Subject: Rails for our 1U servers

Hello,

We build 1U rack servers and need a pair of sliding rails to pack with each one, about 100,000 pairs a year. They go out free with the server, so they must be cheap. One person often installs them alone. In a four-post rack that must take no tools.

The racks are EIA-310: 450 mm opening, hole columns 465.1 mm apart, holes 9.5 mm square or 7.1 mm round. Posts are 2 to 2.5 mm thick and stand 610 to 880 mm apart over their outer faces. Some customers have two-post racks with channel posts, open toward the server and 76 to 150 mm deep, drilled for M5, M6, 10-32 or 12-24 screws. There the server sits either part-way back or with its ears at the post. Tools are fine for that.

The chassis is 428 mm wide. Each side has four studs at mid-height, with 4 mm shanks and 6.5 mm heads, 56, 176, 296 and 536 mm behind the ears. Each ear has a latch that needs a catch 8.7 mm above mid-height, and an M5 shipping screw on the hole column, 9.6 mm below mid-height.

Servers weigh up to 14 kg today. A 25 kg one is planned, and the pair should carry it in either rack. The rails must stay within 1U (44.45 mm) and weigh under 2.5 kg a pair.

The server is drawn out a few times a year, in dry rooms. It must come out at least 350 mm and stay there until released by a finger (20 N at most), then lift right out. Expect a 200 N pull on one rail, and a 200 N sideways push on the drawn-out server.

Our supplier is a stamping shop with coil-fed presses. It neither welds nor roll-forms, and it assembles by hand.

Regards

## Design

**What the rails have to survive**

At 25 kg each rail carries about 123 N. With the server home and the posts 880 mm apart, the worst bending is 123 × 880 / 4 = 27 N·m.

I take the server's balance point as 300 mm behind its ears. Drawn out 400 mm, it hangs 100 mm in front of a four-post rack. In a two-post rack, with the post 183 mm behind the ears, the moment is 123 N × 0.283 m = 35 N·m, all of it taken at one post. That is the hard case.

**Eleven millimetres a side**

The opening leaves (450 − 428) / 2 = 11 mm a side between chassis and post. Ball-bearing slides would run more easily, but they add balls, cages and hard tracks for a server that moves a few times a year. Plain angle shelves are cheaper, but cannot hold a server drawn out. I choose greased friction slides in sheet steel: a strip on the server, a lipped front channel, and a sleeve round that channel. From the chassis to the sleeve's outer face they take 10.65 mm.

All three are DC01 in 1.5 mm. The front channel's section modulus is about 740 mm³, so 27 N·m gives 37 MPa, far below yield. The thickness also hides a 1.4 mm M4 countersunk head below the sliding face. Going to 2 mm would add about 0.6 kg to the 1.8 kg of long pieces and break the mass limit.

The channel is 3.2 mm wide inside for a 1.5 mm strip. With the strip centred in height, the bend radii leave about 0.6 mm of float each way for racks that are not quite true. Resting on the floor, its edge starts to climb a bend after 0.1 mm.

**One rail for every rack depth**

The front member is 600 mm long and the rear member 360 mm. They close to suit posts 606 mm apart. On square-holed posts 880 mm apart they overlap by 88 mm, 80 of it inside the sleeve's lips; on round-holed ones the overlap is 12 mm less. A longer rear member would overlap more, but its front flange also clamps the two-post rack. Moving that forward takes the post further from the middle of the server at home, where it spends its life.

A tab pressed into a slot ends the travel 23 mm beyond 880. The 15 mm pegs need 21 mm of that to pass the post, because in round holes each head also stands 6 mm further out. The other 2 mm are their clearance, and leave 4.1 mm of web behind the slot.

One person must be able to hold the rail without it running in or out. A flat spring between the webs presses the sleeve onto the channel's lips with about 35 N. At a friction of 0.15 on two faces that is 2 × 0.15 × 35 = 10.5 N of drag. Once latched, the posts fix the length, so there is no clamp.

**Heads that find either hole**

Separate pegs for square and round holes would be loose parts to lose. Each head has two stepped pegs instead. A 6.6 mm tip finds the hole, and a 35° cone lifts the rail onto a 9 × 9.2 mm step in a square hole, or seats in a round one.

The pegs carry the weight, and a sliding hook only prevents withdrawal. The post's edge pushes the hook aside, then the hook springs back 2.25 mm behind it. Two teeth serve the two seating depths. At 200 N the hook's 2.7 × 1.5 mm arm sees about 360 MPa in bending and tension. Mild steel would yield, so the hook is C45 hardened to 38 HRC.

Two small coil springs return it. Each has a rate of about 0.8 N/mm, so the pair pushes with 4 N at rest and 9 N at the full 3.1 mm stroke. A blue acetal button, flush with the face on which the server's ear bears, pushes the hook back.

**Holding the server out**

Keyholes in the strip take the studs. The strip joggles outward to give room for their heads and for a spring leaf. One arm of the leaf locks over a stud. The other rides on the channel's web and drops over a lanced bridge when the server is 400 mm out, with about 170 mm of strip still within the lips.

A simple end stop would hold the server one way only. A 200 N side push at 400 mm becomes 200 × 400 / 428 = 187 N along each rail, one pushed and one pulled, so the leaf locks both ways.

**The two-post rack**

A short sleeve with a flange slides on the front member. At a riveted stop plate its pawl clicks into a window, and the post is screwed between this flange and the rear member's. The gap starts at 75.9 mm. For ears at the post, the front bracket is unscrewed and turned end for end, and the sleeve is released and brought forward. Separate brackets for that mount would cost a second set of dies.

**Making 100,000 pairs**

At this volume the sheet pieces come from progressive dies. They need one thickness, reliefs at the bends, and lips long enough to form. Plating follows forming, so cut edges are covered with 8 µm of zinc. The stop plate and the hook are blanked in compound dies.

The peg blocks combine pegs and latch channel, and the front ones the catch too, which no folded sheet does in one piece. They are hot-chamber zinc castings with 1° of draft and cored pegs. The buttons are moulded. Leaves, pawls and drag springs are hard 301 stainless strip.

Clinch nuts, standoffs, screws and rivets are bought. They and the staked eyelets replace welding.

**Assembly order**

1. Stake the pawl into the centre bracket and the drag spring into the rear member.
2. Slide the centre bracket onto the greased front member and rivet the stop plate behind it.
3. Nest the rear member and press in its travel tab.
4. Press the clinch nuts and the standoff into the front bracket. Load each block with greased hook, button and springs, and screw it to its flange.
5. Screw on the front bracket.
6. Rivet the leaf to the strip and slide the strip in.
7. Stick on the labels, and pack the warning label for the server's lid with the pair.

**Against the brief**

- **Cost:** not costed; quotes for pieces and dies are needed before release.
- **Four-post fitting without tools:** met for square and round holes. Threaded-hole posts are not served.
- **Post spacing 610 to 880 mm:** met in square holes, 606 to 880. In round holes the pegs have 2 mm of clearance to pass the post at 880, which is to be tested. I would have liked 100 mm of overlap at full depth; there is 88, or 76 in round holes.
- **Post thickness:** met up to 3 mm. A 2 mm post leaves 1.2 mm of end play, so the rail must be held until both ends latch.
- **Two-post depth 76 to 150 mm:** met with the ears at the post. Part-way back a 76 mm post has only 0.1 mm to spare, less than stamping tolerances, so the stop plate must be made shorter. The 6.6 mm holes pass all four screws. With the ears at the post, only the shipping screws hold the server in.
- **Chassis width, studs, ear catch and shipping screw:** met (0.35 mm left a side, keyholes at all four studs, catch 8.7 mm above and M5 thread 9.6 mm below mid-height), except that the mount with ears at the post has no ear catch. Question to the buyer: will the screws alone do there?
- **Within 1U:** met by the rail, at 43 mm. The server itself may not stay there: at 880 mm and full load I estimate that its tail drops up to 1.3 mm, 0.9 mm of it into the next U. Question to the buyer: can the U below spare that?
- **25 kg in four posts:** the members have ample strength, even for the 30 kg at which I would rate the pair there, with the server home. Drawn out, the strip and lips are still to be worked out. The overlap is to be tested.
- **25 kg in two posts:** missed. Drawn right out, I estimate about 16 kg, which covers today's servers by only 16 / 14 = 1.14, and one that breaks loose can injure someone. The sleeve and both post flanges must be made to pass the slide-rail load test of IEC 62368-1 at 25 kg, which is (1.5 × 245 N + 330 N) / 157 N = 4.4 times the load they hold now; whether the 0.3 kg of mass and the 0.35 mm of width left a side allow that is still to be worked out. With the ears at the post, the server at home puts 123 N × 0.216 m = 27 N·m on a 76 mm post, against the 22 N·m that 16 kg makes part-way back, so that mount must be strengthened too, then tested.
- **Draw-out of 350 mm:** met, 400 mm. The released server lifts out only after about 170 mm more. Question to the buyer: is that acceptable?
- **Finger force under 20 N:** to be tested. The latch springs need 9 N plus friction, and a hook may stick if its grease dries out. I estimate 7 to 12 N for the leaf.
- **200 N pull:** to be tested along the whole load path.
- **200 N side push:** to be tested at the locks. Between home and the locks the members cannot take it, so the server must not be leant on there, and the 0.35 mm of width left a side is too little to stiffen them. This stays open: the slides need a device that keeps both sides in step, or the buyer must say whether the push applies there. A label on the server's lid, not in the model yet, is to warn that it can fall if leant on before both sides lock. It is to be packed with each pair, and stuck on before the server goes into the rack.
- **Mass under 2.5 kg:** met as drawn, 2.2 kg. The stronger two-post joint must keep within the 0.3 kg left.
- **Supplier's limits:** met, with no welds and no roll-formed pieces. The castings and mouldings have to come from outside.

I have yet to draw the stronger two-post joint in the model below. I will not release it without that, because a server could fall.

design.py (build123d, millimetres) builds the pieces and their assembly, and ends with product, the parts list, where each made piece names the folder of its shop programs. Its other words: bodies: what moves as one, the first standing still; joins: how the copies of a body hold; joints: a tree, each at 0 in the pose drawn; stops: copies that meet at the end of a range; springs: their two ends; order: each copy with the way it comes from, and how far; show: about six seconds of the product at work; stands: false if it is held, hung or bolted down; mounted: what a wall, door or bench holds; bends: pressed aside as the other moves; limbs: a latch, tab or flap that bends as part of its piece; carries: the load of its use; yearly: how many are made in a year; spec: the ratings, loads, sizes and flows of such a product; tools: tool points with their payload.

FILE: design.py
"""A pair of 1U stab-in server rails for four-post and two-post racks.

Pieces are drawn as for the left rail: x runs to the rear, y outward to the posts, z = 0 is mid-height.
Outlines are lists of corners, (a, b) or (a, b, radius).
"""
from math import atan, cos, degrees, radians, sin, tan

from build123d import *


# Sheet and overall sizes
T, R = 1.5, 1  # sheet, inside bend radius
BEND = R + T
KINK = T / 2 * tan(radians(22.5))  # from mid-sheet to a face, at a bend of 45 degrees
PLAY = 0.2  # a side; front members and hooks are greased with lithium grease, NLGI 2
CUT = 1.6  # narrowest slot
LENGTH, HEIGHT, WIDTH = 622, 43, 16.5  # WIDTH: of the flanges
TOP = HEIGHT / 2
APART = 17  # between the front members' faces, as the pair is packed; the channels are deep enough for flat floors
DRAFT = 1

# EIA-310 posts: holes 9.5 square or 7.1 round at 15.875, their centres 7.55 from the post's edge
HOLE_PITCH, HOLE_Y, POST_HOLE = 15.875, 9.3, 6.6  # POST_HOLE passes M5, M6, 10-32 and 12-24
POST_T, ROUND_HOLE = 3, 7.1  # thickest post
PEGS = [(HOLE_Y, HOLE_PITCH), (HOLE_Y, -HOLE_PITCH)]
POST_HOLES = [*PEGS, (HOLE_Y, 0)]

# Channels: the strip runs on the front member's flat floor, and the outer members wrap the front member
WEB_Z = 17.1  # where the bends begin
INNER_R, INNER_GAP = T / 2, 3.2  # the strip floats 0.6 each way between web and lip
FIT = 0.1  # above and below, between the members
STAND_OFF = 0.7  # the outer members are sprung off the front member's web, onto its lips
OUTER_R, OUTER_GAP = INNER_R + T + FIT, INNER_GAP + 2 * T + STAND_OFF
INNER_LIP, OUTER_LIP = 12.5, 13.5
NECK = 8  # bare web behind a post flange
POST_FLANGE = [(BEND, WEB_Z), (BEND + 0.5, WEB_Z), (8, TOP, 3), (WIDTH, TOP, 2)]

# Peg block
SEAT = 7  # the face that bears on the post; the floor under it takes the hook's pull
STEP_W, STEP_H, STEP_L, PEG, PEG_L = 9, 9.2, 6.4, 6.6, 15  # the step fits the square holes, the tip the round ones
STEP_CONE = 35  # it lifts the rail from the tip onto the step, and seats in a round hole
ROUND_SEAT = SEAT + STEP_L - (ROUND_HOLE - PEG) / 2 / tan(radians(STEP_CONE))
BLOCK_SCREWS = [(10.4, 17.6), (10.4, -17.6)]
DOWELS, DOWEL, DOWEL_L, DOWEL_HOLE = [(5.2, 18.9), (5.2, -18.9)], 1.6, 1.1, 1.9
M3_HEAD, M3_HOLE = 5, 3.2
M3_CORE, M3_CORE_END, M3_DEPTH = 2.9, 2.74, 8  # cored for DIN 7500 screws, which form their thread in the zinc
SHIPPING, COLLAR = (HOLE_Y, -9.6), 1.2  # M5 for the server's shipping screw, clear of the countersink
SHIPPING_WAY = 5.6  # the screw has room right through the block
CATCH_AT, CATCH_W, CATCH_H, CATCH_L = (7.8, 8.7), 4.6, 5.4, 7
BARB_X, BARB_H = -2.5, 2.5
CATCH_WINDOW = (CATCH_W + 0.8, CATCH_H + 0.6)

# Latch: the hook passes the post's inner edge and springs out behind it; the button pushes it back
STROKE = 3.1
BAR_X, BAR_W = T + PLAY, 3  # the hook's bar in the block
FLOOR = BAR_X + BAR_W + PLAY
BUTTON_Y, BUTTON_END, BUTTON_H = 5.8, 19.6, 7  # its face is flush with the flange, on which the server's ear bears
EAR_Y, EAR_END, EAR_H = 11.5, 15, 9.2
RIB_X, RIB_Y, LUG_X, LUG_Y, LUG_END, LUG_PLAY = 2.5, 11.8, 1, 14.2, 17.5, 0.1  # hook and button are keyed together
TOOTH_Y, ARM_Y, HOOK_WAY = 4, -1.2, 4.4
SPRING_D, SPRING_WIRE, SPRING_X, SPRING_Z = 2.8, 0.35, 3.3, 2.4
SPRING_L, SPRING_FREE = EAR_Y - BEND, 11.5  # fitted and free
SPRING_WALL, SPRING_WALL_H = 0.9, 10.2  # it seats the springs, so that the block holds the whole latch
NOTCH, NOTCH_Y = BUTTON_H / 2 + 0.25, 4.5
NOSE, LAND = 21.4, 0.25
TEETH = [seat + POST_T + PLAY for seat in (SEAT, ROUND_SEAT)]  # for square holes, for round holes
HOOK = [(BAR_X, ARM_Y, 1), (BAR_X, RIB_Y, 0.3), (RIB_X, RIB_Y, 0.3), (RIB_X, LUG_Y, 0.3), (LUG_X, LUG_Y, 0.3), (LUG_X, LUG_END, 0.5),
        (BAR_X + BAR_W, LUG_END, 0.5), (BAR_X + BAR_W, T, 0.8),
        (TEETH[0], T, 0.3), (TEETH[0], TOOTH_Y), (TEETH[0] + LAND, TOOTH_Y), (ROUND_SEAT + 0.25, T, 0.8),
        (TEETH[1], T, 0.3), (TEETH[1], TOOTH_Y), (TEETH[1] + LAND, TOOTH_Y), (NOSE - 0.7, 1.7, 2), (NOSE, 0.6, 0.8), (NOSE, ARM_Y, 0.8)]
# The end of a rail: a tongue that guides the hook, and a flange in two halves
HEAD_WEB = [(0, NOTCH, 0.8), (6, NOTCH, 0.75), (6, NOTCH + CUT, 0.75), (BEND, NOTCH + CUT), (BEND, TOP)]
HEAD_FLANGE = [(BEND, NOTCH + CUT), (NOTCH_Y, NOTCH + CUT, 0.75), (NOTCH_Y, NOTCH, 0.75), (WIDTH, NOTCH, 0.8),
               (WIDTH, TOP, 1.5), (BEND, TOP)]
HOOK_SLOT = (T, NOSE + DOWEL_L + PLAY, T + 2 * PLAY, 0.4)  # its front end guides the hook's heel

# Front bracket; unscrewed and turned end for end, it bolts flush to posts that are open toward the rail.
# Its holes lie STAND_OFF further from its web than the outer members' do, so that all are in one plane
NUT_X, NUT_Z, NUT_HOLE = 30, 12, 5.4
NUTS = [(NUT_X, NUT_Z), (NUT_X, -NUT_Z)]
BRACKET_L, FLUSH_W = 47.5, 18
STANDOFF_D, STANDOFF_L = 7.1, 8  # turned, it brings the shipping screw's thread up to the server's ear, over the rack screws' heads
BRACKET_LIP = BRACKET_L - T + STANDOFF_L
WAIST, ROOF_FROM, ROOF_TO = TOP - BEND, 3.5, 14  # the flush-mount flange has a lip at its side and a roof
BRACKET_WEB = [*HEAD_WEB, (NUT_X, TOP, 5), (NUT_X + 7, WAIST, 5), (BRACKET_L - BEND, WAIST), (BRACKET_L - BEND, -TOP),
               *[(x, -z, *r) for x, z, *r in reversed(HEAD_WEB)]]
FLUSH_HOLES, FLUSH_SHIPPING = POST_HOLES[1:], (SHIPPING[0], -SHIPPING[1])
BRIDGE_L, BRIDGE_W, BRIDGE_H, BRIDGE_X = 13, 8.8, 2.3, NUT_X + 0.5
RELIEFS, RELIEF = [(BRIDGE_X + x, z) for x in (-8.6, 8.6) for z in (-4.4, 4.4)], 1.8

# Stop plate and centre bracket
PLATE_AT, PLATE_L, PLATE_H = 236, 24, 33
PLATE_RIVETS, RIVET_HOLE, RIVET_HEAD = [(PLATE_AT + 7.5, 0), (PLATE_AT + 19.5, 0)], 3.1, 5
CENTRE_ATS, CENTRE_L = (176, 181), 54
CENTRE_LIP = [(NECK, WEB_Z), (NECK, OUTER_LIP, 1.5), (CENTRE_L, OUTER_LIP, 1.5), (CENTRE_L, WEB_Z)]

# Flat springs between the webs, each staked on two eyelets that are drawn from its outer member
SHIM, SHIM_LAND = 0.4, 4  # thickness; flat each side of the eyelets
EYELET_BORE, EYELET_HEAD, EYELET_HEAD_H = 2.5, 4.8, 0.1
EYELET = EYELET_BORE + T
EYELET_H = SHIM + EYELET_HEAD_H * (EYELET_HEAD ** 2 - EYELET_BORE ** 2) / (EYELET ** 2 - EYELET_BORE ** 2)  # as drawn
PAWL_X, PAWL_Z, PAWL_L, PAWL_W, PAWL_FREE = 21, 12, 11, 12, 1.15  # free: how far its curved arm's tip stands up
DRAG_X, DRAG_Z, DRAG_L, DRAG_W, DRAG_FREE = 11, 4.5, 13, 20, 1.5  # it presses with 35 N
PAWL_TIP = PLATE_AT - CENTRE_L + PAWL_X - SHIM_LAND - PAWL_L  # at the stop plate it drops into a window, and locks the centre bracket
PAWL_WINDOW = (PAWL_TIP - PLAY, PAWL_TIP + PAWL_L + 1, PAWL_W + 4 * FIT, 0.3)

# Rear member
REAR_AT = 262
REAR_L = LENGTH - REAR_AT
DEPTH = (-2.6, 295)  # posts 606 to 880 apart, where the members overlap by 88, and more for the pegs to get past them
REAR_LIP = [(NECK, WEB_Z), (NECK, OUTER_LIP, 1.5), (REAR_L - 9, OUTER_LIP, 1.5), (REAR_L - 9, WEB_Z)]
REAR_END = HEAD_WEB + [(5, TOP, 1), (5, WEB_Z, 1), (9, WEB_Z)]  # measured from the rear
TONGUE = (26, 7.6, 17.4)  # root, tip, width: it carries the drag spring
STOP_TAB, STOP_SET = (29, 36.5, 8.5), STAND_OFF + 1.2  # likewise: it runs in the front member's slot, and ends the travel
TONGUE_EYE, TONGUE_EYES = 2.8, [(TONGUE[0], s * (TONGUE[2] + CUT) / 2) for s in (1, -1)]
PANEL_X, PANEL_L, PANEL_W, PANEL_H = 327.4, 16, 15, 0.8  # it ends clear of the hook's slot
PANEL_WINDOW = (321.5, 331, 9.5, 1)  # from, to, height, corner
LABEL_H, LABEL_T = 25, 0.2
LABEL_LS = {"short": 38, "medium": 62, "long": 93}
LABELS = [("medium", 53), ("short", 118), ("short", 159), ("long", 200)]

# Front member; its mouth is a ledge on which the strip is set down, and the lips begin behind the screws, flared
FRONT_AT, LIP_AT = 22, 43
FLARE_X, FLARE_L, FLARE_ANGLE = LIP_AT - 1, 7.5, 12
M4_HEAD, M4_SINK, M4_HOLE = 6.8, 7, 4.8  # the heads lie below the face that the strip slides on
SUNK = (M4_SINK - M4_HEAD) / 2
FRONT_LIP = [(LIP_AT, WEB_Z), (LIP_AT, INNER_LIP), (LENGTH, INNER_LIP, 1.5), (LENGTH, WEB_Z)]
FRONT_WEB = [(FRONT_AT, WEB_Z), (LENGTH, WEB_Z), (LENGTH, 1.5, 1), (LENGTH + DEPTH[0] - NOSE - 2 * PLAY, 1.5, 1)]  # forked for the hook
TRAVEL_SLOT = (REAR_AT + STOP_TAB[0] - 5, REAR_AT + STOP_TAB[1] + DEPTH[1], 9.5)  # from, to, width
TURNED_HOOK_SLOT = (2 * NUT_X - NOSE - 0.5, 2 * NUT_X - BAR_X + 1, 3)  # room for the hook when the bracket is turned
LOCK_X, LOCK_L, LOCK_W, LOCK_H = 36, 6, 10, 1.8  # a lanced bridge, ending at LOCK_X, over which the strip's leaf drops

# Chassis strip
STRIP_L, STRIP_TRAVEL = 600, 400
FLUSH_HOME = 2 * NUT_X - BRACKET_LIP  # the server's ears stop it on the brackets: this much further in when they are turned
SHOULDER_L, SHOULDER_H = 4, 2  # there its shoulders meet the ends of the floors
STRIP_AT = FRONT_AT - FLUSH_HOME - SHOULDER_L
STRIP_BASE, STRIP_WING, JOGGLE, JOGGLE_ANGLE = 9.3, WEB_Z + INNER_R - PLAY, 4.6, 60
NOSE_LS, NOSE_SLOPE = (10, 2, 2, 3), 1.5  # the nose tapers over the wing, round the bend and down the slope: a ramp upward and sideways
HOLLOW = JOGGLE + (INNER_GAP - T) / 2  # from the strip's base to the front member's web
KEYHOLES, KEY_EYE, KEY_SLOT, KEY_L = [44, 164, 284, 524], 7, 4.3, 8  # for studs of 4 with heads of 6.5

# Locking leaf. It rides on the web, and locks the drawn-out server both ways, so that a side push goes into the rails' length
LEAF_T, LEAF_W, LEAF_ARM, LEAF_CROWN = 0.8, 15, 85, 90
LEAF_ANGLE, LEAF_FREE = degrees(atan((HOLLOW - LEAF_T) / LEAF_CROWN)), 1.2  # as it sits; bent so much further
LEAF_AT = LOCK_X + STRIP_TRAVEL - LEAF_ARM - STRIP_AT  # the arm's root on the strip
LEAF_WINDOW = (LEAF_ARM - LOCK_L - 2.5, LEAF_ARM, LOCK_W + 2 * PLAY, 0.4)
TIP_L, TIP_W, TIP_ANGLE = 7, 8, 20  # a ramp that leads it over the web's edge and the bridge
TIP_ROOM = (LEAF_AT + LEAF_CROWN + 1, LEAF_AT + LEAF_CROWN + TIP_L + 1, TIP_W + 1, 1)  # in the strip, for the pressed tip
LEAF_FRONT, LIFT_L, LIFT_ANGLE, LEAF_RIVETS = -72, 5, 10, [-6, -16]

DOWN = (Align.CENTER, Align.CENTER, Align.MAX)
UP = (Align.CENTER, Align.CENTER, Align.MIN)


def both(half):
    """An outline from its upper half."""
    return half + [(a, -b, *r) for a, b, *r in reversed(half)]


def from_rear(corners):
    return [(REAR_L - x, *rest) for x, *rest in corners]


def stood_off(corners, by=STAND_OFF):
    """Places (y, z) on a flange, moved away from its bend."""
    return [(y + by * (y > BEND), *rest) for y, *rest in corners]


def oblong(start, end, width, radius):
    return both([(start, width / 2, radius), (end, width / 2, radius)])


def round_tab(root, tip, width):
    """The slot round three sides of a tab."""
    beyond = tip + (CUT if tip > root else -CUT)
    return both([(tip, width / 2, 0.8), (root, width / 2), (root, width / 2 + CUT), (beyond, width / 2 + CUT, 1.5)])


def outline(corners):
    with BuildSketch() as face:
        Polygon(*[c[:2] for c in corners], align=None)
        for a, b, radius in (c for c in corners if len(c) == 3):
            fillet(face.vertices().sort_by_distance((a, b, 0))[0], radius)
    return face.sketch


def web(corners, y=0, thickness=T):
    """Sheet that lies along the rail."""
    with BuildPart() as sheet:
        with BuildSketch(Plane.XZ.offset(-y)):
            add(outline(corners))
        extrude(amount=thickness, dir=(0, 1, 0))
    return sheet.part


def formed(section, width):
    """Sheet that is drawn as seen from above."""
    with BuildPart() as sheet:
        with BuildSketch():
            add(outline(section))
        extrude(amount=width / 2, both=True)
    return sheet.part


def side_view(line, thickness):
    """The section of a strip that lies on the +y side of a line of corners (x, y); x rises along the line."""
    slopes = [atan((b[1] - a[1]) / (b[0] - a[0])) for a, b in zip(line, line[1:])]
    turns = zip([slopes[0], *slopes], [*slopes, slopes[-1]])
    steps = [Vector(0, thickness / cos((b - a) / 2)).rotate(Axis.Z, degrees(a + b) / 2) for a, b in turns]
    return line + [(x + step.X, y + step.Y, *r) for (x, y, *r), step in zip(line, steps)][::-1]


def bridge(length, height, width):
    """A lanced bridge along x, raised toward +y."""
    foot = length / 2
    half = [(foot - height - KINK, height, 0.8), (foot - KINK, 0), (foot + KINK, 0), (foot + KINK, T), (foot - height + KINK, height + T, 2)]
    return formed(half + [(-x, *rest) for x, *rest in reversed(half)], width)


def elbow(low, high):
    """The bend from a web that runs to +x into a flange at x = 0."""
    with BuildPart() as bend:
        with BuildSketch(Plane.XY.offset(low)), Locations((BEND, BEND)):
            Circle(BEND)
            Circle(R, mode=Mode.SUBTRACT)
            Rectangle(BEND, BEND, align=Align.MAX, mode=Mode.INTERSECT)
        extrude(amount=high - low)
    return bend.part


def post_flange():
    """A flange for the screws of a two-post rack."""
    with BuildPart() as part:
        with BuildSketch(Plane.YZ):
            add(outline(both(POST_FLANGE)))
            with Locations(*POST_HOLES):
                Circle(POST_HOLE / 2, mode=Mode.SUBTRACT)
        extrude(amount=T)
        add(elbow(-WEB_Z, WEB_Z))
    return part.part


def head_flange(by=0):
    """The flange that carries a peg block."""
    with BuildPart() as part:
        with BuildSketch(Plane.YZ):
            add(outline(stood_off(HEAD_FLANGE, by)))
        extrude(amount=T)
        add(elbow(NOTCH + CUT, TOP))
        mirror(about=Plane.XY)
        with Locations(Plane.YZ):
            with Locations(*stood_off(DOWELS, by)):
                Hole(DOWEL_HOLE / 2)
        with Locations(Plane.ZY), Locations(*[(z, y) for y, z in stood_off(BLOCK_SCREWS, by)]):
            CounterSinkHole(M3_HOLE / 2, M3_HEAD / 2, counter_sink_angle=90)
    return part.part


def floors(radius, gap, start, end):
    """Two flat floors, bent inboard from the edges of a web, each with the bend into its lip."""
    with BuildPart() as part:
        with BuildSketch(Plane.YZ.offset(start)), Locations((-gap / 2, 0)):
            RectangleRounded(gap + 2 * T, 2 * (WEB_Z + radius + T), radius + T)
            RectangleRounded(gap, 2 * (WEB_Z + radius), radius, mode=Mode.SUBTRACT)
            Rectangle(gap + 2 * T, 2 * WEB_Z, mode=Mode.SUBTRACT)
        extrude(amount=end - start)
    return part.part


def channel(radius, gap, edge):
    """Floors and lips."""
    with BuildPart() as part:
        add(web(edge, y=-gap - T))
        mirror(about=Plane.XY)
        add(floors(radius, gap, edge[0][0], edge[-1][0]))
    return part.part


def eyelets(x, z, as_set):
    """Two collars on the inside of a web: flattened over a spring, or as drawn."""
    with BuildPart() as part:
        with Locations(Plane.XZ), Locations((x, z), (x, -z)):
            Cylinder(EYELET / 2, SHIM if as_set else EYELET_H, align=UP)
            if as_set:
                with Locations((0, 0, SHIM)):
                    Cylinder(EYELET_HEAD / 2, EYELET_HEAD_H, align=UP)
    return part.part


def make_front_member():
    lip_y, flare = -INNER_GAP - T, Vector(FLARE_L, 0).rotate(Axis.Z, FLARE_ANGLE)
    with BuildPart() as part:
        add(floors(INNER_R, INNER_GAP, FRONT_AT, LIP_AT))
        with Locations((FRONT_AT, INNER_R - INNER_GAP, 0)):  # the ledge has no lip
            Box(LIP_AT - FRONT_AT, BEND, HEIGHT, align=(Align.MIN, Align.MAX, Align.CENTER), mode=Mode.SUBTRACT)
        with Locations(*[(0, 0, s * (WEB_Z + INNER_LIP) / 2) for s in (1, -1)]):
            add(formed(side_view([(FLARE_X - flare.X, lip_y - flare.Y), (FLARE_X, lip_y, BEND), (LIP_AT, lip_y)], T), WEB_Z - INNER_LIP))
        add(web(both(FRONT_WEB)))
        add(channel(INNER_R, INNER_GAP, FRONT_LIP))
        for slot in ((*TRAVEL_SLOT, 1), (*TURNED_HOOK_SLOT, 1), PAWL_WINDOW):
            add(web(oblong(*slot)), mode=Mode.SUBTRACT)
        with Locations(Plane.XZ):
            with Locations(*NUTS):
                CounterSinkHole(M4_HOLE / 2, M4_SINK / 2, depth=T, counter_sink_angle=90)
            with Locations(*PLATE_RIVETS):
                CounterSinkHole(RIVET_HOLE / 2, RIVET_HEAD / 2, depth=T, counter_sink_angle=90)
        add(web(both([(LOCK_X - LOCK_L, LOCK_W / 2), (LOCK_X, LOCK_W / 2)])), mode=Mode.SUBTRACT)
        add(Pos(LOCK_X - LOCK_L / 2, T, 0) * Rot(180, 90, 0) * bridge(LOCK_W, LOCK_H, LOCK_L))
    return part.part


def make_rear_member(as_set=True):
    root, tip, width = STOP_TAB
    with BuildPart() as part:
        add(web(both([(BEND, WEB_Z)] + from_rear(REAR_END[::-1]))))
        if as_set:  # the tab is pressed in once the members are nested
            add(web(both([(root, width / 2), (tip, width / 2)])), mode=Mode.SUBTRACT)
            add(formed([(root, 0), (tip, -STOP_SET), (tip, T - STOP_SET), (root, T)], width))
        for tab in (TONGUE, STOP_TAB):
            add(web(round_tab(*tab), y=-2 * T, thickness=3 * T), mode=Mode.SUBTRACT)
        add(eyelets(DRAG_X, DRAG_Z, as_set))
        with Locations(Plane.XZ):
            with Locations(*TONGUE_EYES):
                Hole(TONGUE_EYE / 2)
            with Locations((DRAG_X, DRAG_Z), (DRAG_X, -DRAG_Z)):
                Hole(EYELET_BORE / 2)
        for y, mode in ((T, Mode.ADD), (0, Mode.SUBTRACT)):  # embossed panel
            with BuildSketch(Plane.XZ.offset(-y - PANEL_H)), Locations((PANEL_X, 0)):
                RectangleRounded(PANEL_L, PANEL_W, 2)
            extrude(amount=PANEL_H, taper=-45, mode=mode)
        add(web(oblong(*PANEL_WINDOW), thickness=2 * T), mode=Mode.SUBTRACT)
        add(web(from_rear(oblong(*HOOK_SLOT))), mode=Mode.SUBTRACT)
        add(post_flange())
        add(Pos(REAR_L, 0, 0) * Rot(0, 180, 0) * head_flange())
        add(channel(OUTER_R, OUTER_GAP, REAR_LIP))
    return part.part


def make_centre_bracket(as_set=True):
    with BuildPart() as part:
        add(web(both([(BEND, WEB_Z), (CENTRE_L, WEB_Z)])))
        add(eyelets(PAWL_X, PAWL_Z, as_set))
        with Locations(Plane.XZ), Locations((PAWL_X, PAWL_Z), (PAWL_X, -PAWL_Z)):
            Hole(EYELET_BORE / 2)
        add(post_flange())
        add(channel(OUTER_R, OUTER_GAP, CENTRE_LIP))
    return part.part


def spring_edge(z, length, width):
    """The outline of a flat spring: a land about x = 0 for the eyelets at z, and an arm toward +x."""
    land = max(z + SHIM_LAND, width / 2)
    neck = [(SHIM_LAND, land, 1), (SHIM_LAND, width / 2)] if land > width / 2 else []
    return both([(-SHIM_LAND, land, 1), *neck, (SHIM_LAND + length, width / 2, 0.5)])


def spring_radius(length):
    return 0.9 * length ** 2 / 2 / (STAND_OFF - SHIM)

def flat_spring(z, length, width):
    """Its arm is an even curve, so that it flattens without a set; as it sits, the tip lies on the front member's web."""
    curve = (SHIM_LAND + length / 2, -SHIM, spring_radius(length))
    with BuildPart() as part:
        add(formed(side_view([(-SHIM_LAND, -SHIM), curve, (SHIM_LAND + length, -STAND_OFF)], SHIM), HEIGHT))
        with BuildSketch(Plane.XZ):
            add(outline(spring_edge(z, length, width)))
            with Locations((0, z), (0, -z)):
                Circle(EYELET / 2, mode=Mode.SUBTRACT)
        extrude(amount=T, mode=Mode.INTERSECT)
    return part.part


def make_centre_pawl():
    """It drags on the web, and clicks into its window at the stop plate; pressed from inside the rail, it lets go."""
    return flat_spring(PAWL_Z, PAWL_L, PAWL_W)


def make_drag_spring():
    """It keeps the rail at the length to which it is drawn."""
    return flat_spring(DRAG_Z, DRAG_L, DRAG_W)


def make_stop_plate():
    with BuildPart() as part:
        add(web(oblong(0, PLATE_L, PLATE_H, 1)))
        with Locations(Plane.XZ), Locations(*[(x - PLATE_AT, z) for x, z in PLATE_RIVETS]):
            Hole(RIVET_HOLE / 2)
    return part.part

def lip(low, high):
    """A short return on the flush-mount flange."""
    end = BRACKET_LIP - BRACKET_L + T
    with BuildPart() as part:
        add(elbow(low, high))
        add(web([(BEND, low), (end, low, 1.5), (end, high, 1.5), (BEND, high)]))
    return part.part


def make_front_bracket_left():
    catch, shipping, standoff = stood_off([CATCH_AT, SHIPPING, FLUSH_SHIPPING])
    with BuildPart() as part:
        add(web(BRACKET_WEB))
        with BuildSketch(Plane.XZ):
            add(outline(oblong(*HOOK_SLOT)))
            with Locations(*NUTS):
                Circle(NUT_HOLE / 2)
            with Locations(*RELIEFS):
                Circle(RELIEF / 2)
            with Locations((BRIDGE_X, 0)):
                Rectangle(BRIDGE_L, BRIDGE_W)
        extrude(amount=-T, mode=Mode.SUBTRACT)
        add(Pos(BRIDGE_X, 0, 0) * bridge(BRIDGE_L, BRIDGE_H, BRIDGE_W))
        add(head_flange(STAND_OFF))
        with BuildSketch(Plane.YZ), Locations(catch):
            RectangleRounded(*CATCH_WINDOW, 0.8)
        extrude(amount=T, mode=Mode.SUBTRACT)
        with Locations(Plane.YZ.offset(T + COLLAR)), Locations(shipping):  # drawn collar, tapped M5
            Cylinder((5 + T) / 2, COLLAR, align=DOWN)
            Cylinder(5 / 2, COLLAR + T, align=DOWN, mode=Mode.SUBTRACT)
        # the flush-mount flange, its lip and its roof
        add(Pos(BRACKET_L, 0, 0) * Rot(0, 180, 0) * elbow(-WAIST, TOP))
        with BuildSketch(Plane.YZ.offset(BRACKET_L - T)):
            with Locations((BEND, -TOP)):
                Rectangle(FLUSH_W - 2 * BEND, TOP + WAIST, align=Align.MIN)
            with Locations(*stood_off(FLUSH_HOLES)):
                Circle(POST_HOLE / 2, mode=Mode.SUBTRACT)
            with Locations(standoff):
                Circle(STANDOFF_D / 2, mode=Mode.SUBTRACT)
        extrude(amount=T)
        add(Pos(BRACKET_L - T, FLUSH_W, 0) * Rot(180, 0, 0) * lip(-WAIST, TOP))
        add(Pos(BRACKET_L - T, 0, TOP) * Rot(-90, 0, 0) * lip(ROOF_FROM, ROOF_TO))
    return part.part


def make_front_bracket_right():
    return mirror(make_front_bracket_left(), Plane.XY)


def peg_block(pockets):
    """What the blocks share: two stepped pegs, and the channel that guides and stops the latch."""
    spring_z, ear_z, ear_stop = SPRING_Z + SPRING_D / 2 + PLAY, EAR_H / 2 + PLAY, EAR_Y - STROKE
    with BuildPart() as peg:
        with BuildSketch():
            Rectangle(STEP_W, STEP_H)
        extrude(amount=STEP_L, taper=DRAFT)
        fillet(peg.edges().group_by(Axis.Z)[1], 2.5)
        Cone(PEG / 2 + STEP_L * tan(radians(STEP_CONE)), PEG / 2, STEP_L, align=UP, mode=Mode.INTERSECT)
        with BuildSketch(Plane.XY.offset(STEP_L)):
            Circle(PEG / 2)
        extrude(amount=PEG_L - STEP_L, taper=DRAFT)
        fillet(peg.edges().group_by(Axis.Z)[-1], 1)
        with BuildSketch(Plane.XY.offset(PEG_L)):
            Circle(1.4)
        extrude(amount=-7, taper=2 * DRAFT, mode=Mode.SUBTRACT)  # cored tip
    with BuildPart() as part:
        with BuildSketch(Plane.YZ.offset(T)):
            with Locations(((BEND + WIDTH) / 2, 0)):
                RectangleRounded(WIDTH - BEND, HEIGHT, 1.5)
            with Locations((BEND, 0)):
                Rectangle(2 * SPRING_WALL, SPRING_WALL_H)
        extrude(amount=SEAT - T, taper=DRAFT)
        with Locations(Plane.YZ.offset(SEAT)), Locations(*PEGS):
            add(peg.part)
        with BuildSketch(Plane.YZ.offset(T)):
            add(outline(both([(BEND, spring_z), (ear_stop, spring_z), (ear_stop, ear_z), (EAR_END, ear_z), (EAR_END, NOTCH), (BUTTON_END, NOTCH)])))
        extrude(amount=FLOOR - T, dir=(1, 0, 0), taper=DRAFT / 2, mode=Mode.SUBTRACT)
        with BuildSketch(Plane.YZ.offset(T)):
            Rectangle(2 * HOOK_WAY, T + 2 * PLAY)
        extrude(amount=SEAT - T, taper=DRAFT / 2, mode=Mode.SUBTRACT)  # way for the hook
        with BuildSketch(Plane.YZ.offset(T)), Locations(*pockets):
            Circle(3.5)
        extrude(amount=FLOOR - T, taper=2 * DRAFT, mode=Mode.SUBTRACT)  # room for the collar
        with Locations(Plane.YZ.offset(T)):
            with Locations(*BLOCK_SCREWS):
                Cone(M3_CORE / 2, M3_CORE_END / 2, M3_DEPTH, align=UP, mode=Mode.SUBTRACT)
                Cone(M3_CORE / 2 + 0.5, M3_CORE / 2 - 0.1, 0.6, align=UP, mode=Mode.SUBTRACT)
            with Locations(*DOWELS):
                Cylinder(DOWEL / 2, DOWEL_L, align=DOWN)
    return part.part


def make_rear_block():
    return peg_block([SHIPPING, FLUSH_SHIPPING])


def barb_window():
    """The room behind the catch's barb, cored through the block."""
    with BuildPart() as part:
        with BuildSketch(Plane.YZ.offset(BARB_X)), Locations((CATCH_AT[0], CATCH_AT[1] - (CATCH_H - BARB_H) / 2)):
            Rectangle(CATCH_W, BARB_H)
        extrude(amount=SEAT - BARB_X, taper=-DRAFT)
    return part.part


def make_front_block_left():
    low = CATCH_AT[1] - CATCH_H / 2
    with BuildPart() as part:
        add(peg_block([SHIPPING]))
        with BuildSketch(Plane.YZ.offset(T)), Locations(CATCH_AT):  # catch for the latch in the server's ear
            RectangleRounded(CATCH_W, CATCH_H, 0.6)
        extrude(amount=-CATCH_L - T, taper=DRAFT)
        add(web([(BARB_X - 0.8, low), (-CATCH_L, low + CATCH_H - 1.6), (-CATCH_L, low)], thickness=WIDTH), mode=Mode.SUBTRACT)
        add(barb_window(), mode=Mode.SUBTRACT)
        with BuildSketch(Plane.YZ.offset(FLOOR)), Locations(SHIPPING):
            Circle(SHIPPING_WAY / 2)
        extrude(amount=SEAT - FLOOR, taper=2 * DRAFT, mode=Mode.SUBTRACT)
    return part.part


def make_front_block_right():
    return mirror(make_front_block_left(), Plane.XY)


def make_hook():
    return formed(HOOK, T)


def hook_seat():
    """The slot in the button, with a rib and a pocket that key the hook."""
    rib, floor = RIB_X - LUG_PLAY, LUG_X - LUG_PLAY
    return formed([(BAR_X, 0), (BAR_X, RIB_Y + LUG_PLAY), (rib, RIB_Y + LUG_PLAY), (rib, LUG_Y - LUG_PLAY), (floor, LUG_Y - LUG_PLAY),
                   (floor, LUG_END + LUG_PLAY), (FLOOR, LUG_END + LUG_PLAY), (FLOOR, 0)], T + 2 * LUG_PLAY)


def make_button():
    with BuildPart() as part:
        with BuildSketch(Plane.YZ.offset(BAR_X)):
            add(outline(oblong(BUTTON_Y, BUTTON_END, BUTTON_H, 1)))
        extrude(amount=BAR_X, dir=(-1, 0, 0), taper=DRAFT)
        fillet(part.edges().group_by(Axis.X)[0], 0.6)
        with BuildSketch(Plane.YZ.offset(BAR_X)):  # its ears run behind the flange
            add(outline(both([(EAR_Y, EAR_H / 2), (EAR_END, EAR_H / 2), (EAR_END, BUTTON_H / 2), (BUTTON_END, BUTTON_H / 2, 1)])))
        extrude(amount=BAR_W, dir=(1, 0, 0), taper=DRAFT / 2)
        add(hook_seat(), mode=Mode.SUBTRACT)
    return part.part


def make_latch_spring():
    with BuildPart() as part:
        Cylinder(SPRING_D / 2, SPRING_L, align=UP)
        Cylinder(SPRING_D / 2 - SPRING_WIRE, SPRING_L, align=UP, mode=Mode.SUBTRACT)
    return part.part


def strip_edge(edge):
    """The upper half of the strip's outline, from its shoulder to its nose."""
    return [(0, edge + SHOULDER_H, 1.5), (SHOULDER_L, edge + SHOULDER_H, 0.5), (SHOULDER_L, edge, 0.2), (STRIP_L - sum(NOSE_LS), edge)]


def make_chassis_strip():
    edge, setback = STRIP_WING + SHOULDER_H, tan(radians(JOGGLE_ANGLE / 2))
    wing, kink = STRIP_BASE + JOGGLE / tan(radians(JOGGLE_ANGLE)), T * setback
    bend_y, bend_z = JOGGLE - R, wing + R * setback
    with BuildPart() as nose:  # the cut stands square to the sheet, as it was in the flat
        for k, (turn, out) in enumerate(((0, STRIP_WING - bend_z), (0, 0), (0.5, 0), (1, 0), (1, -NOSE_SLOPE))):
            with BuildSketch(Plane.YZ.offset(STRIP_L - sum(NOSE_LS[k:]))), Locations(Pos(bend_y, bend_z) * Rot(0, 0, -turn * JOGGLE_ANGLE) * Pos(0, out)):
                Rectangle(16, 12, align=(Align.CENTER, Align.MIN))
        loft(ruled=True)
        mirror(about=Plane.XY)
    with BuildPart() as part:
        with BuildSketch(Plane.YZ):
            add(outline(both([(0, STRIP_BASE, BEND), (JOGGLE, wing, R), (JOGGLE, edge), (JOGGLE + T, edge),
                              (JOGGLE + T, wing - kink, BEND), (T, STRIP_BASE - kink, R)])))
        extrude(amount=STRIP_L)
        add(web(both([*strip_edge(STRIP_WING), (STRIP_L, STRIP_WING)]), thickness=JOGGLE + T), mode=Mode.INTERSECT)
        add(nose.part, mode=Mode.SUBTRACT)
        with BuildSketch(Plane.XZ):
            add(outline(oblong(*TIP_ROOM)))
            with Locations(*[(x + KEY_L, 0) for x in KEYHOLES]):
                Circle(KEY_EYE / 2)
            with Locations(*[(x + KEY_L / 2, 0) for x in KEYHOLES]):
                SlotCenterToCenter(KEY_L, KEY_SLOT)
        extrude(amount=-T, mode=Mode.SUBTRACT)
        with Locations(Plane.XZ), Locations(*[(LEAF_AT + x, 0) for x in LEAF_RIVETS]):
            CounterSinkHole(RIVET_HOLE / 2, RIVET_HEAD / 2, counter_sink_angle=90)
    return part.part


def leaf_edge(crown, end):
    return both([(LEAF_FRONT, LEAF_W / 2, 1.5), (crown + 2, LEAF_W / 2, 0.8), (crown + 2, TIP_W / 2, 0.8), (end, TIP_W / 2, 1.5)])


def make_locking_leaf():
    """Its rear arm drops over the front member's bridge, and a finger presses it free; its front arm locks over a stud of the chassis."""
    crown = HOLLOW - LEAF_T
    under = [(LEAF_FRONT, LIFT_L * tan(radians(LIFT_ANGLE))), (LEAF_FRONT + LIFT_L, 0), (0, 0), (LEAF_CROWN, crown, 5 * LEAF_T),
             (LEAF_CROWN + TIP_L, crown - TIP_L * tan(radians(TIP_ANGLE)))]
    with BuildPart() as part:
        add(formed(side_view(under, LEAF_T), LEAF_W))
        with BuildSketch(Plane.XZ):
            add(outline(leaf_edge(LEAF_CROWN, LEAF_CROWN + TIP_L + LEAF_T * sin(radians(TIP_ANGLE)))))
            add(outline(oblong(*LEAF_WINDOW)), mode=Mode.SUBTRACT)
            with Locations(*[(x, 0) for x in LEAF_RIVETS]):
                Circle(RIVET_HOLE / 2, mode=Mode.SUBTRACT)
            with Locations((KEYHOLES[2] - LEAF_AT, 0)):
                Circle(KEY_EYE / 2, mode=Mode.SUBTRACT)
        extrude(amount=-HOLLOW, mode=Mode.INTERSECT)
    return part.part


def make_label(size):
    return web(oblong(0, LABEL_LS[size], LABEL_H, 1), thickness=LABEL_T)


def make_screw(d, length, head, drive, depth):
    """Countersunk, with a small head for sheet; its six-lobed recess ends inside the head."""
    with BuildPart() as part:
        Cylinder(d / 2, length, align=DOWN)
        chamfer(part.edges().group_by(Axis.Z)[0], 0.4)
        Cone(d / 2, head / 2, (head - d) / 2, align=DOWN)
        with BuildSketch():
            Circle(drive / 2)
            with PolarLocations(0.56 * drive, 6):
                Circle(0.2 * drive, mode=Mode.SUBTRACT)
        extrude(amount=-depth, mode=Mode.SUBTRACT)
    return part.part


def make_standoff():
    with BuildPart() as part:
        Cylinder(STANDOFF_D / 2, STANDOFF_L, align=UP)
        Hole(5 / 2)
    return part.part


def make_clinch_nut():
    with BuildPart() as part:
        Cylinder(7.9 / 2, 2, align=UP)
        Cylinder(NUT_HOLE / 2, 0.9, align=DOWN)
        Hole(2)
    return part.part


def make_rivet(grip):
    """Countersunk and semi-tubular, as set."""
    with BuildPart() as part:
        with BuildSketch(Plane.XZ):
            add(outline([(0, 0), (RIVET_HEAD / 2, 0), (1.5, 1), (1.5, grip), (2.25, grip), (2.25, grip + 0.5, 0.4), (1, grip + 0.5, 0.4), (1, grip - 0.5), (0, grip - 0.5)]))
        revolve(axis=Axis.Z)
    return part.part


# Where things lie: the right rail first; heads in the order right front, right rear, left front, left rear
RAILS = [Location((0, -APART / 2, TOP), (180, 0, 0)), Location((0, APART / 2, TOP))]
REARS = [rail * Pos(REAR_AT, STAND_OFF, 0) for rail in RAILS]
CENTRES = [rail * Pos(x, STAND_OFF, 0) for rail, x in zip(RAILS, CENTRE_ATS)]
PAWLS = [place * Pos(PAWL_X, 0, 0) * Rot(0, 180, 0) for place in CENTRES]
STRIPS = [rail * Pos(STRIP_AT, -2 * T - HOLLOW, 0) for rail in RAILS]
LEAVES = [strip * Pos(LEAF_AT, T, 0) for strip in STRIPS]
HEADS = [head for rail, rear in zip(RAILS, REARS) for head in (rail * Pos(0, STAND_OFF, 0), rear * Pos(REAR_L, 0, 0) * Rot(0, 180, 0))]
OUTWARD, INWARD, FORWARD = Rot(-90, 0, 0), Rot(90, 0, 0), Rot(0, -90, 0)
SPRINGS = [head * Pos(SPRING_X, BEND, z) * OUTWARD for head in HEADS for z in (SPRING_Z, -SPRING_Z)]

if __name__ == "__main__":
    front_member, rear_member, centre_bracket, stop_plate = make_front_member(), make_rear_member(), make_centre_bracket(), make_stop_plate()
    rear_block, hook, button, spring = make_rear_block(), make_hook(), make_button(), make_latch_spring()
    strip, leaf, labels = make_chassis_strip(), make_locking_leaf(), {size: make_label(size) for size in LABEL_LS}
    block_screw, bracket_screw = make_screw(3, 8, M3_HEAD, 2.4, 0.8), make_screw(4, 6, M4_HEAD, 3.35, 1.1)
    pawl, drag_spring, nut, standoff = make_centre_pawl(), make_drag_spring(), make_clinch_nut(), make_standoff()
    plate_rivet, leaf_rivet = make_rivet(2 * T), make_rivet(T + LEAF_T)
    assembly = Compound(children=[
        *[rail * Pos(0, -T, 0) * front_member for rail in RAILS],  # Front member
        *[rear * rear_member for rear in REARS],  # Rear member
        *[place * centre_bracket for place in CENTRES],  # Centre bracket
        *[place * pawl for place in PAWLS],  # Centre pawl
        *[rear * Pos(DRAG_X, 0, 0) * drag_spring for rear in REARS],  # Drag spring
        *[rail * Pos(PLATE_AT, 0, 0) * stop_plate for rail in RAILS],  # Stop plate
        *[rail * Pos(x, -T, z) * OUTWARD * plate_rivet for rail in RAILS for x, z in PLATE_RIVETS],  # Plate rivet
        RAILS[0] * make_front_bracket_right(),  # Right front bracket-1
        RAILS[1] * make_front_bracket_left(),  # Left front bracket-1
        *[rail * Pos(x, T, z) * OUTWARD * nut for rail in RAILS for x, z in NUTS],  # Clinch nut
        *[rail * Pos(x, SUNK - T, z) * INWARD * bracket_screw for rail in RAILS for x, z in NUTS],  # Bracket screw
        *[head * Pos(BRACKET_L - T, FLUSH_SHIPPING[0], s * FLUSH_SHIPPING[1]) * Rot(0, 90, 0) * standoff for head, s in zip(HEADS[::2], (-1, 1))],  # Standoff
        HEADS[0] * make_front_block_right(),  # Right front block-1
        HEADS[2] * make_front_block_left(),  # Left front block-1
        *[head * rear_block for head in HEADS[1::2]],  # Rear block
        *[head * Pos(0, y, z) * FORWARD * block_screw for head in HEADS for y, z in BLOCK_SCREWS],  # Block screw
        *[head * hook for head in HEADS],  # Hook
        *[head * button for head in HEADS],  # Button
        *[place * spring for place in SPRINGS],  # Latch spring
        *[place * strip for place in STRIPS],  # Chassis strip
        *[place * leaf for place in LEAVES],  # Locking leaf
        *[place * Pos(x, -T, 0) * OUTWARD * leaf_rivet for place in LEAVES for x in LEAF_RIVETS],  # Leaf rivet
        *[REARS[0] * Pos(x, T, 0) * labels[size] for size, x in LABELS if size == "short"],  # Short label
        *[REARS[0] * Pos(x, T, 0) * labels[size] for size, x in LABELS if size == "medium"],  # Medium label
        *[REARS[0] * Pos(x, T, 0) * labels[size] for size, x in LABELS if size == "long"],  # Long label
    ])


def at(place, x=0, y=0, z=0):
    return list((place * Pos(x, y, z)).position)


def pair(name, n):
    """The two copies that belong to rail or head n."""
    return [f"{name}-{2 * n - 1}", f"{name}-{2 * n}"]


STICKERS = ["Medium label-1", "Short label-1", "Short label-2", "Long label-1"]
RELEASE = 1.8  # degrees: the leaf is pressed clear of the bridge
SWING = 12  # degrees: a front block's catch enters its window tilted; swung down, the block lays its hook in the slot
bodies, joins, joints, stops, limbs, bends, springs, order = {"frame": []}, [], [], [], [], [], [], []

for n, side, out in ((1, "right", -1), (2, "left", 1)):
    front, rear, centre, pawl, drag, plate, slider, catch, standoff = (f"{name}-{n}" for name in (
        "Front member", "Rear member", "Centre bracket", "Centre pawl", "Drag spring", "Stop plate", "Chassis strip", "Locking leaf", "Standoff"))
    bracket, blocks = f"{side.title()} front bracket-1", [f"{side.title()} front block-1", f"Rear block-{n}"]
    stickers = STICKERS if n == 1 else []
    bodies[f"{side} rear"] = [rear, drag, blocks[1], *pair("Block screw", 2 * n), *pair("Latch spring", 2 * n), *stickers]
    bodies[f"{side} centre"] = [centre, pawl]
    bodies[f"{side} strip"] = [slider, catch, *pair("Leaf rivet", n)]
    # Nuts and standoff are self-clinching: the sheet flows into their shanks' grooves
    joins += [[copy, bracket, "press"] for copy in (*pair("Clinch nut", n), standoff)] + [[copy, rear, "glue"] for copy in stickers]
    joins += [[copy, plate, "stake"] for copy in pair("Plate rivet", n)] + [[copy, catch, "stake"] for copy in pair("Leaf rivet", n)]
    joins += [[centre, pawl, "stake"], [rear, drag, "stake"]]
    slide = {"type": "slide", "on": "frame", "at": at(RAILS[n - 1], REAR_AT)}
    centre_range = [end - CENTRE_ATS[n - 1] for end in (BRACKET_LIP, PLATE_AT - CENTRE_L)]
    joints += [{**slide, "name": f"{side} depth", "moves": f"{side} rear", "axis": [1, 0, 0], "range": list(DEPTH), "holds_by": [drag, front]},
               {**slide, "name": f"{side} two-post", "moves": f"{side} centre", "axis": [1, 0, 0], "range": centre_range, "holds_by": [pawl, front]},
               {**slide, "name": f"{side} server", "moves": f"{side} strip", "axis": [-1, 0, 0], "range": [-FLUSH_HOME, STRIP_TRAVEL],
                "comes_out": True}]  # past its stop, while the release is pressed
    stops += [{"joint": f"{side} {joint}", "at": end, "between": between} for joint, end, between in (
        ("depth", DEPTH[0], [rear, plate]), ("depth", DEPTH[1], [rear, front]),
        ("two-post", centre_range[0], [centre, bracket]), ("two-post", centre_range[1], [centre, plate]),
        ("server", -FLUSH_HOME, [slider, front]), ("server", STRIP_TRAVEL, [f"{side} release", front]))]
    limbs += [{"name": f"{side} release", "of": catch, "box": [[0, -1, -LEAF_W], [LEAF_CROWN + TIP_L + 1, HOLLOW + 1, LEAF_W]],
               "at": at(LEAVES[n - 1], y=LEAF_T / 2), "axis": [0, 0, -out], "range": [0, RELEASE]}]
    limbs += [{"name": f"{side} stud lock", "of": catch, "box": [[LEAF_FRONT - 1, -1, -LEAF_W], [LEAF_RIVETS[1] - 3, JOGGLE, LEAF_W]],
               "at": at(LEAVES[n - 1], LEAF_RIVETS[1] - 3, LEAF_T / 2), "axis": [0, 0, -out], "range": [0, 2.6]}]
    bends += [[catch, front]]
    over_spring = [[0, out, 0], [45, 0, 0]]
    steps = [{"put": [front]},
             {"group": f"{side} sleeve", "steps": [{"put": [pawl]}, {"put": [centre], "path": over_spring}]},
             {"put": [f"@{side} sleeve"], "from": [1, 0, 0], "travel": 460},
             {"put": [plate], "from": [0, out, 0], "travel": 10}, {"put": pair("Plate rivet", n), "from": [0, -out, 0], "travel": 15},
             {"group": f"{side} outer", "steps": [{"put": [drag]}, {"put": [rear], "path": over_spring}]},
             {"put": [f"@{side} outer"], "from": [1, 0, 0], "travel": 370}]
    on_bracket = [{"put": [bracket]}, {"put": pair("Clinch nut", n), "from": [0, out, 0], "travel": 20}, {"put": [standoff], "from": [-1, 0, 0], "travel": 15}]
    ways_in = {"front": {"turn": {"at": at(HEADS[2 * n - 2], y=WIDTH + 0.3), "axis": [0, 0, out], "angle": SWING},
                         "path": [[CATCH_L, CATCH_L * tan(radians(SWING)) * out, 0], [0, 25 * out, 0]]},
               "rear": {"path": [[-DOWEL_L - FIT, 0, 0], [0, 25 * out, 0]]}}
    for k, end, inward, base, block, fitting in ((2 * n - 1, "front", 1, "frame", blocks[0], on_bracket), (2 * n, "rear", -1, f"{side} rear", blocks[1], steps)):
        latch = f"{side} {end} latch"
        bodies[f"{side} {end} hook"] = [f"Hook-{k}", f"Button-{k}"]
        joints += [{"name": latch, "type": "slide", "on": base, "moves": f"{side} {end} hook", "at": at(HEADS[k - 1], SPRING_X, EAR_Y),
                    "axis": [0, -out, 0], "range": [0, STROKE]}]
        stops += [{"joint": latch, "at": value, "between": [f"Button-{k}", block]} for value in (0, STROKE)]
        springs += [{"copy": copy, "from": [base, at(place)], "to": [f"{side} {end} hook", at(place, z=SPRING_L)]}
                    for copy, place in zip(pair("Latch spring", k), SPRINGS[2 * k - 2:])]
        cartridge = [{"put": [block]},
                     {"group": f"{side} {end} slider", "steps": [{"put": [f"Button-{k}"]}, {"put": [f"Hook-{k}"], "from": [inward, 0, 0], "travel": 10}]},
                     {"put": [f"@{side} {end} slider"], "from": [-inward, 0, 0], "travel": 30},
                     {"put": pair("Latch spring", k), "from": [-inward, 0, 0], "travel": 15}]
        fitting += [{"group": f"{side} {end} head", "steps": cartridge}, {"put": [f"@{side} {end} head"], **ways_in[end]},
                    {"put": pair("Block screw", k), "from": [-inward, 0, 0], "travel": 20}]
    steps += [{"group": f"{side} bracket", "steps": on_bracket}, {"put": [f"@{side} bracket"], "from": [0, out, 0], "travel": 20},
              {"put": pair("Bracket screw", n), "from": [0, -out, 0], "travel": 15},
              {"group": f"{side} inner", "steps": [{"put": [slider]}, {"put": [catch], "from": [0, out, 0], "travel": 10},
                                                 {"put": pair("Leaf rivet", n), "from": [0, -out, 0], "travel": 10}]},
              {"put": [f"@{side} inner"], "from": [-1, 0, 0], "travel": 630}]
    steps += [{"put": stickers, "from": [0, out, 0], "travel": 20}] if stickers else []
    order += [{"group": f"{side} rail", "steps": steps}, {"put": [f"@{side} rail"], "from": [0, out, 0], "travel": 40}]


def made(name, material, finish, **more):
    return {name: {"folder": name.lower().replace(" ", "_"), "material": material, "finish": finish, **more}}


def bought(name, grams, **more):
    return {"bought": name, "material": "zinc steel", "finish": "zinc steel", "grams": grams, **more}


def on_both(joint, value):
    return {f"{side} {joint}": value for side in ("right", "left")}


HAND = 200  # newtons: a hard pull, all on one rail
SIDE_PUSH = 250  # on the drawn-out server's face; its two locks take about as much, one pushed and one pulled
PLATED, CAST = ("steel DC01", "#aecbd8 zinc steel"), ("zinc", "#8f9296 zinc")  # blue passivated; dull as cast
SPRUNG = ("stainless spring steel 301", "stainless steel")
product = {
    "name": "1U stab-in server rail kit",
    "yearly": 100000,
    "pieces": {
        **made("Front member", *PLATED), **made("Stop plate", *PLATED),
        **made("Chassis strip", *PLATED), **made("Hook", "steel C45", PLATED[1]),
        **made("Right front bracket", *PLATED), **made("Left front bracket", *PLATED),
        **made("Rear member", *PLATED, set=True), **made("Centre bracket", *PLATED, set=True),
        **made("Right front block", *CAST), **made("Left front block", *CAST), **made("Rear block", *CAST),
        **made("Button", "acetal (POM)", "#4a74d8 plastic"),
        **made("Latch spring", "stainless steel 304", "stainless steel"),
        **made("Locking leaf", *SPRUNG, flexible=True), **made("Drag spring", *SPRUNG, flexible=True), **made("Centre pawl", *SPRUNG, flexible=True),
        **made("Short label", "PET", "white plastic"), **made("Medium label", "PET", "white plastic"), **made("Long label", "PET", "white plastic"),
        "Clinch nut": {"bought": "CLINCH M4"}, "Standoff": {"bought": "STANDOFF M5x8"},
        "Bracket screw": bought("countersunk small-head six-lobe screw M4x6, T15, with locking patch", 0.6,
                                threads=[{"male": True, "d": 4, "pitch": 0.7, "from": [0, 0, -1.4], "to": [0, 0, -6]}]),
        "Block screw": bought("thread-forming countersunk small-head six-lobe screw M3x8, T8", 0.4,
                              threads=[{"male": True, "d": 3, "pitch": -0.5, "from": [0, 0, -1], "to": [0, 0, -8]}]),
        "Plate rivet": bought("hollow-tip steel rivet 3 x 5, countersunk head", 0.2, set=True),
        "Leaf rivet": bought("hollow-tip steel rivet 3 x 4, countersunk head", 0.2, set=True),
    },
    "bodies": bodies, "joins": joins, "joints": joints, "stops": stops, "limbs": limbs, "bends": bends, "springs": springs, "order": order,
    "show": [{"move": on_both("depth", 200), "seconds": 1.2},
             {"move": {**on_both("front latch", STROKE), **on_both("rear latch", STROKE)}, "seconds": 0.4},
             {"move": {**on_both("front latch", 0), **on_both("rear latch", 0)}, "seconds": 0.3},
             {"move": on_both("server", STRIP_TRAVEL), "seconds": 1.4},
             {"move": on_both("release", RELEASE), "seconds": 0.3},
             {"move": on_both("server", STRIP_TRAVEL - 20), "seconds": 0.2},
             {"move": {**on_both("server", 0), **on_both("release", 0)}, "seconds": 1},
             {"move": {**on_both("depth", 0), **on_both("two-post", -86)}, "seconds": 1.1},
             {"move": on_both("two-post", 0), "seconds": 0.6}],
    "carries": [{"on": ["Chassis strip-1", "Chassis strip-2"], "newtons": 300}],
    "stands": False,
    "mounted": ["Right front block-1", "Left front block-1", "Rear block-1", "Rear block-2"],
    "spec": {"size": [LENGTH + CATCH_L, None, HEIGHT], "grams": 2200, "rated_kg": 30,
             "loads": [{"on": "Hook-1", "newtons": HAND, "way": [1, 0, 0], "at": at(HEADS[0], TEETH[0], TOOTH_Y - 1)},
                       *[{"joint": f"right {joint}", "newtons": HAND} for joint in ("depth", "two-post")],
                       {"joint": "right server", "newtons": SIDE_PUSH}],
             "mates": [["Right front block-1", "rack 19 rail"], ["Rear block-1", "rack 19 rail"], ["Right front bracket-1", "M5"]],
             "swap": {"pull": [-1, 0, 0], "grip": "Chassis strip-1", "release": "right release", "tools": False}},
}
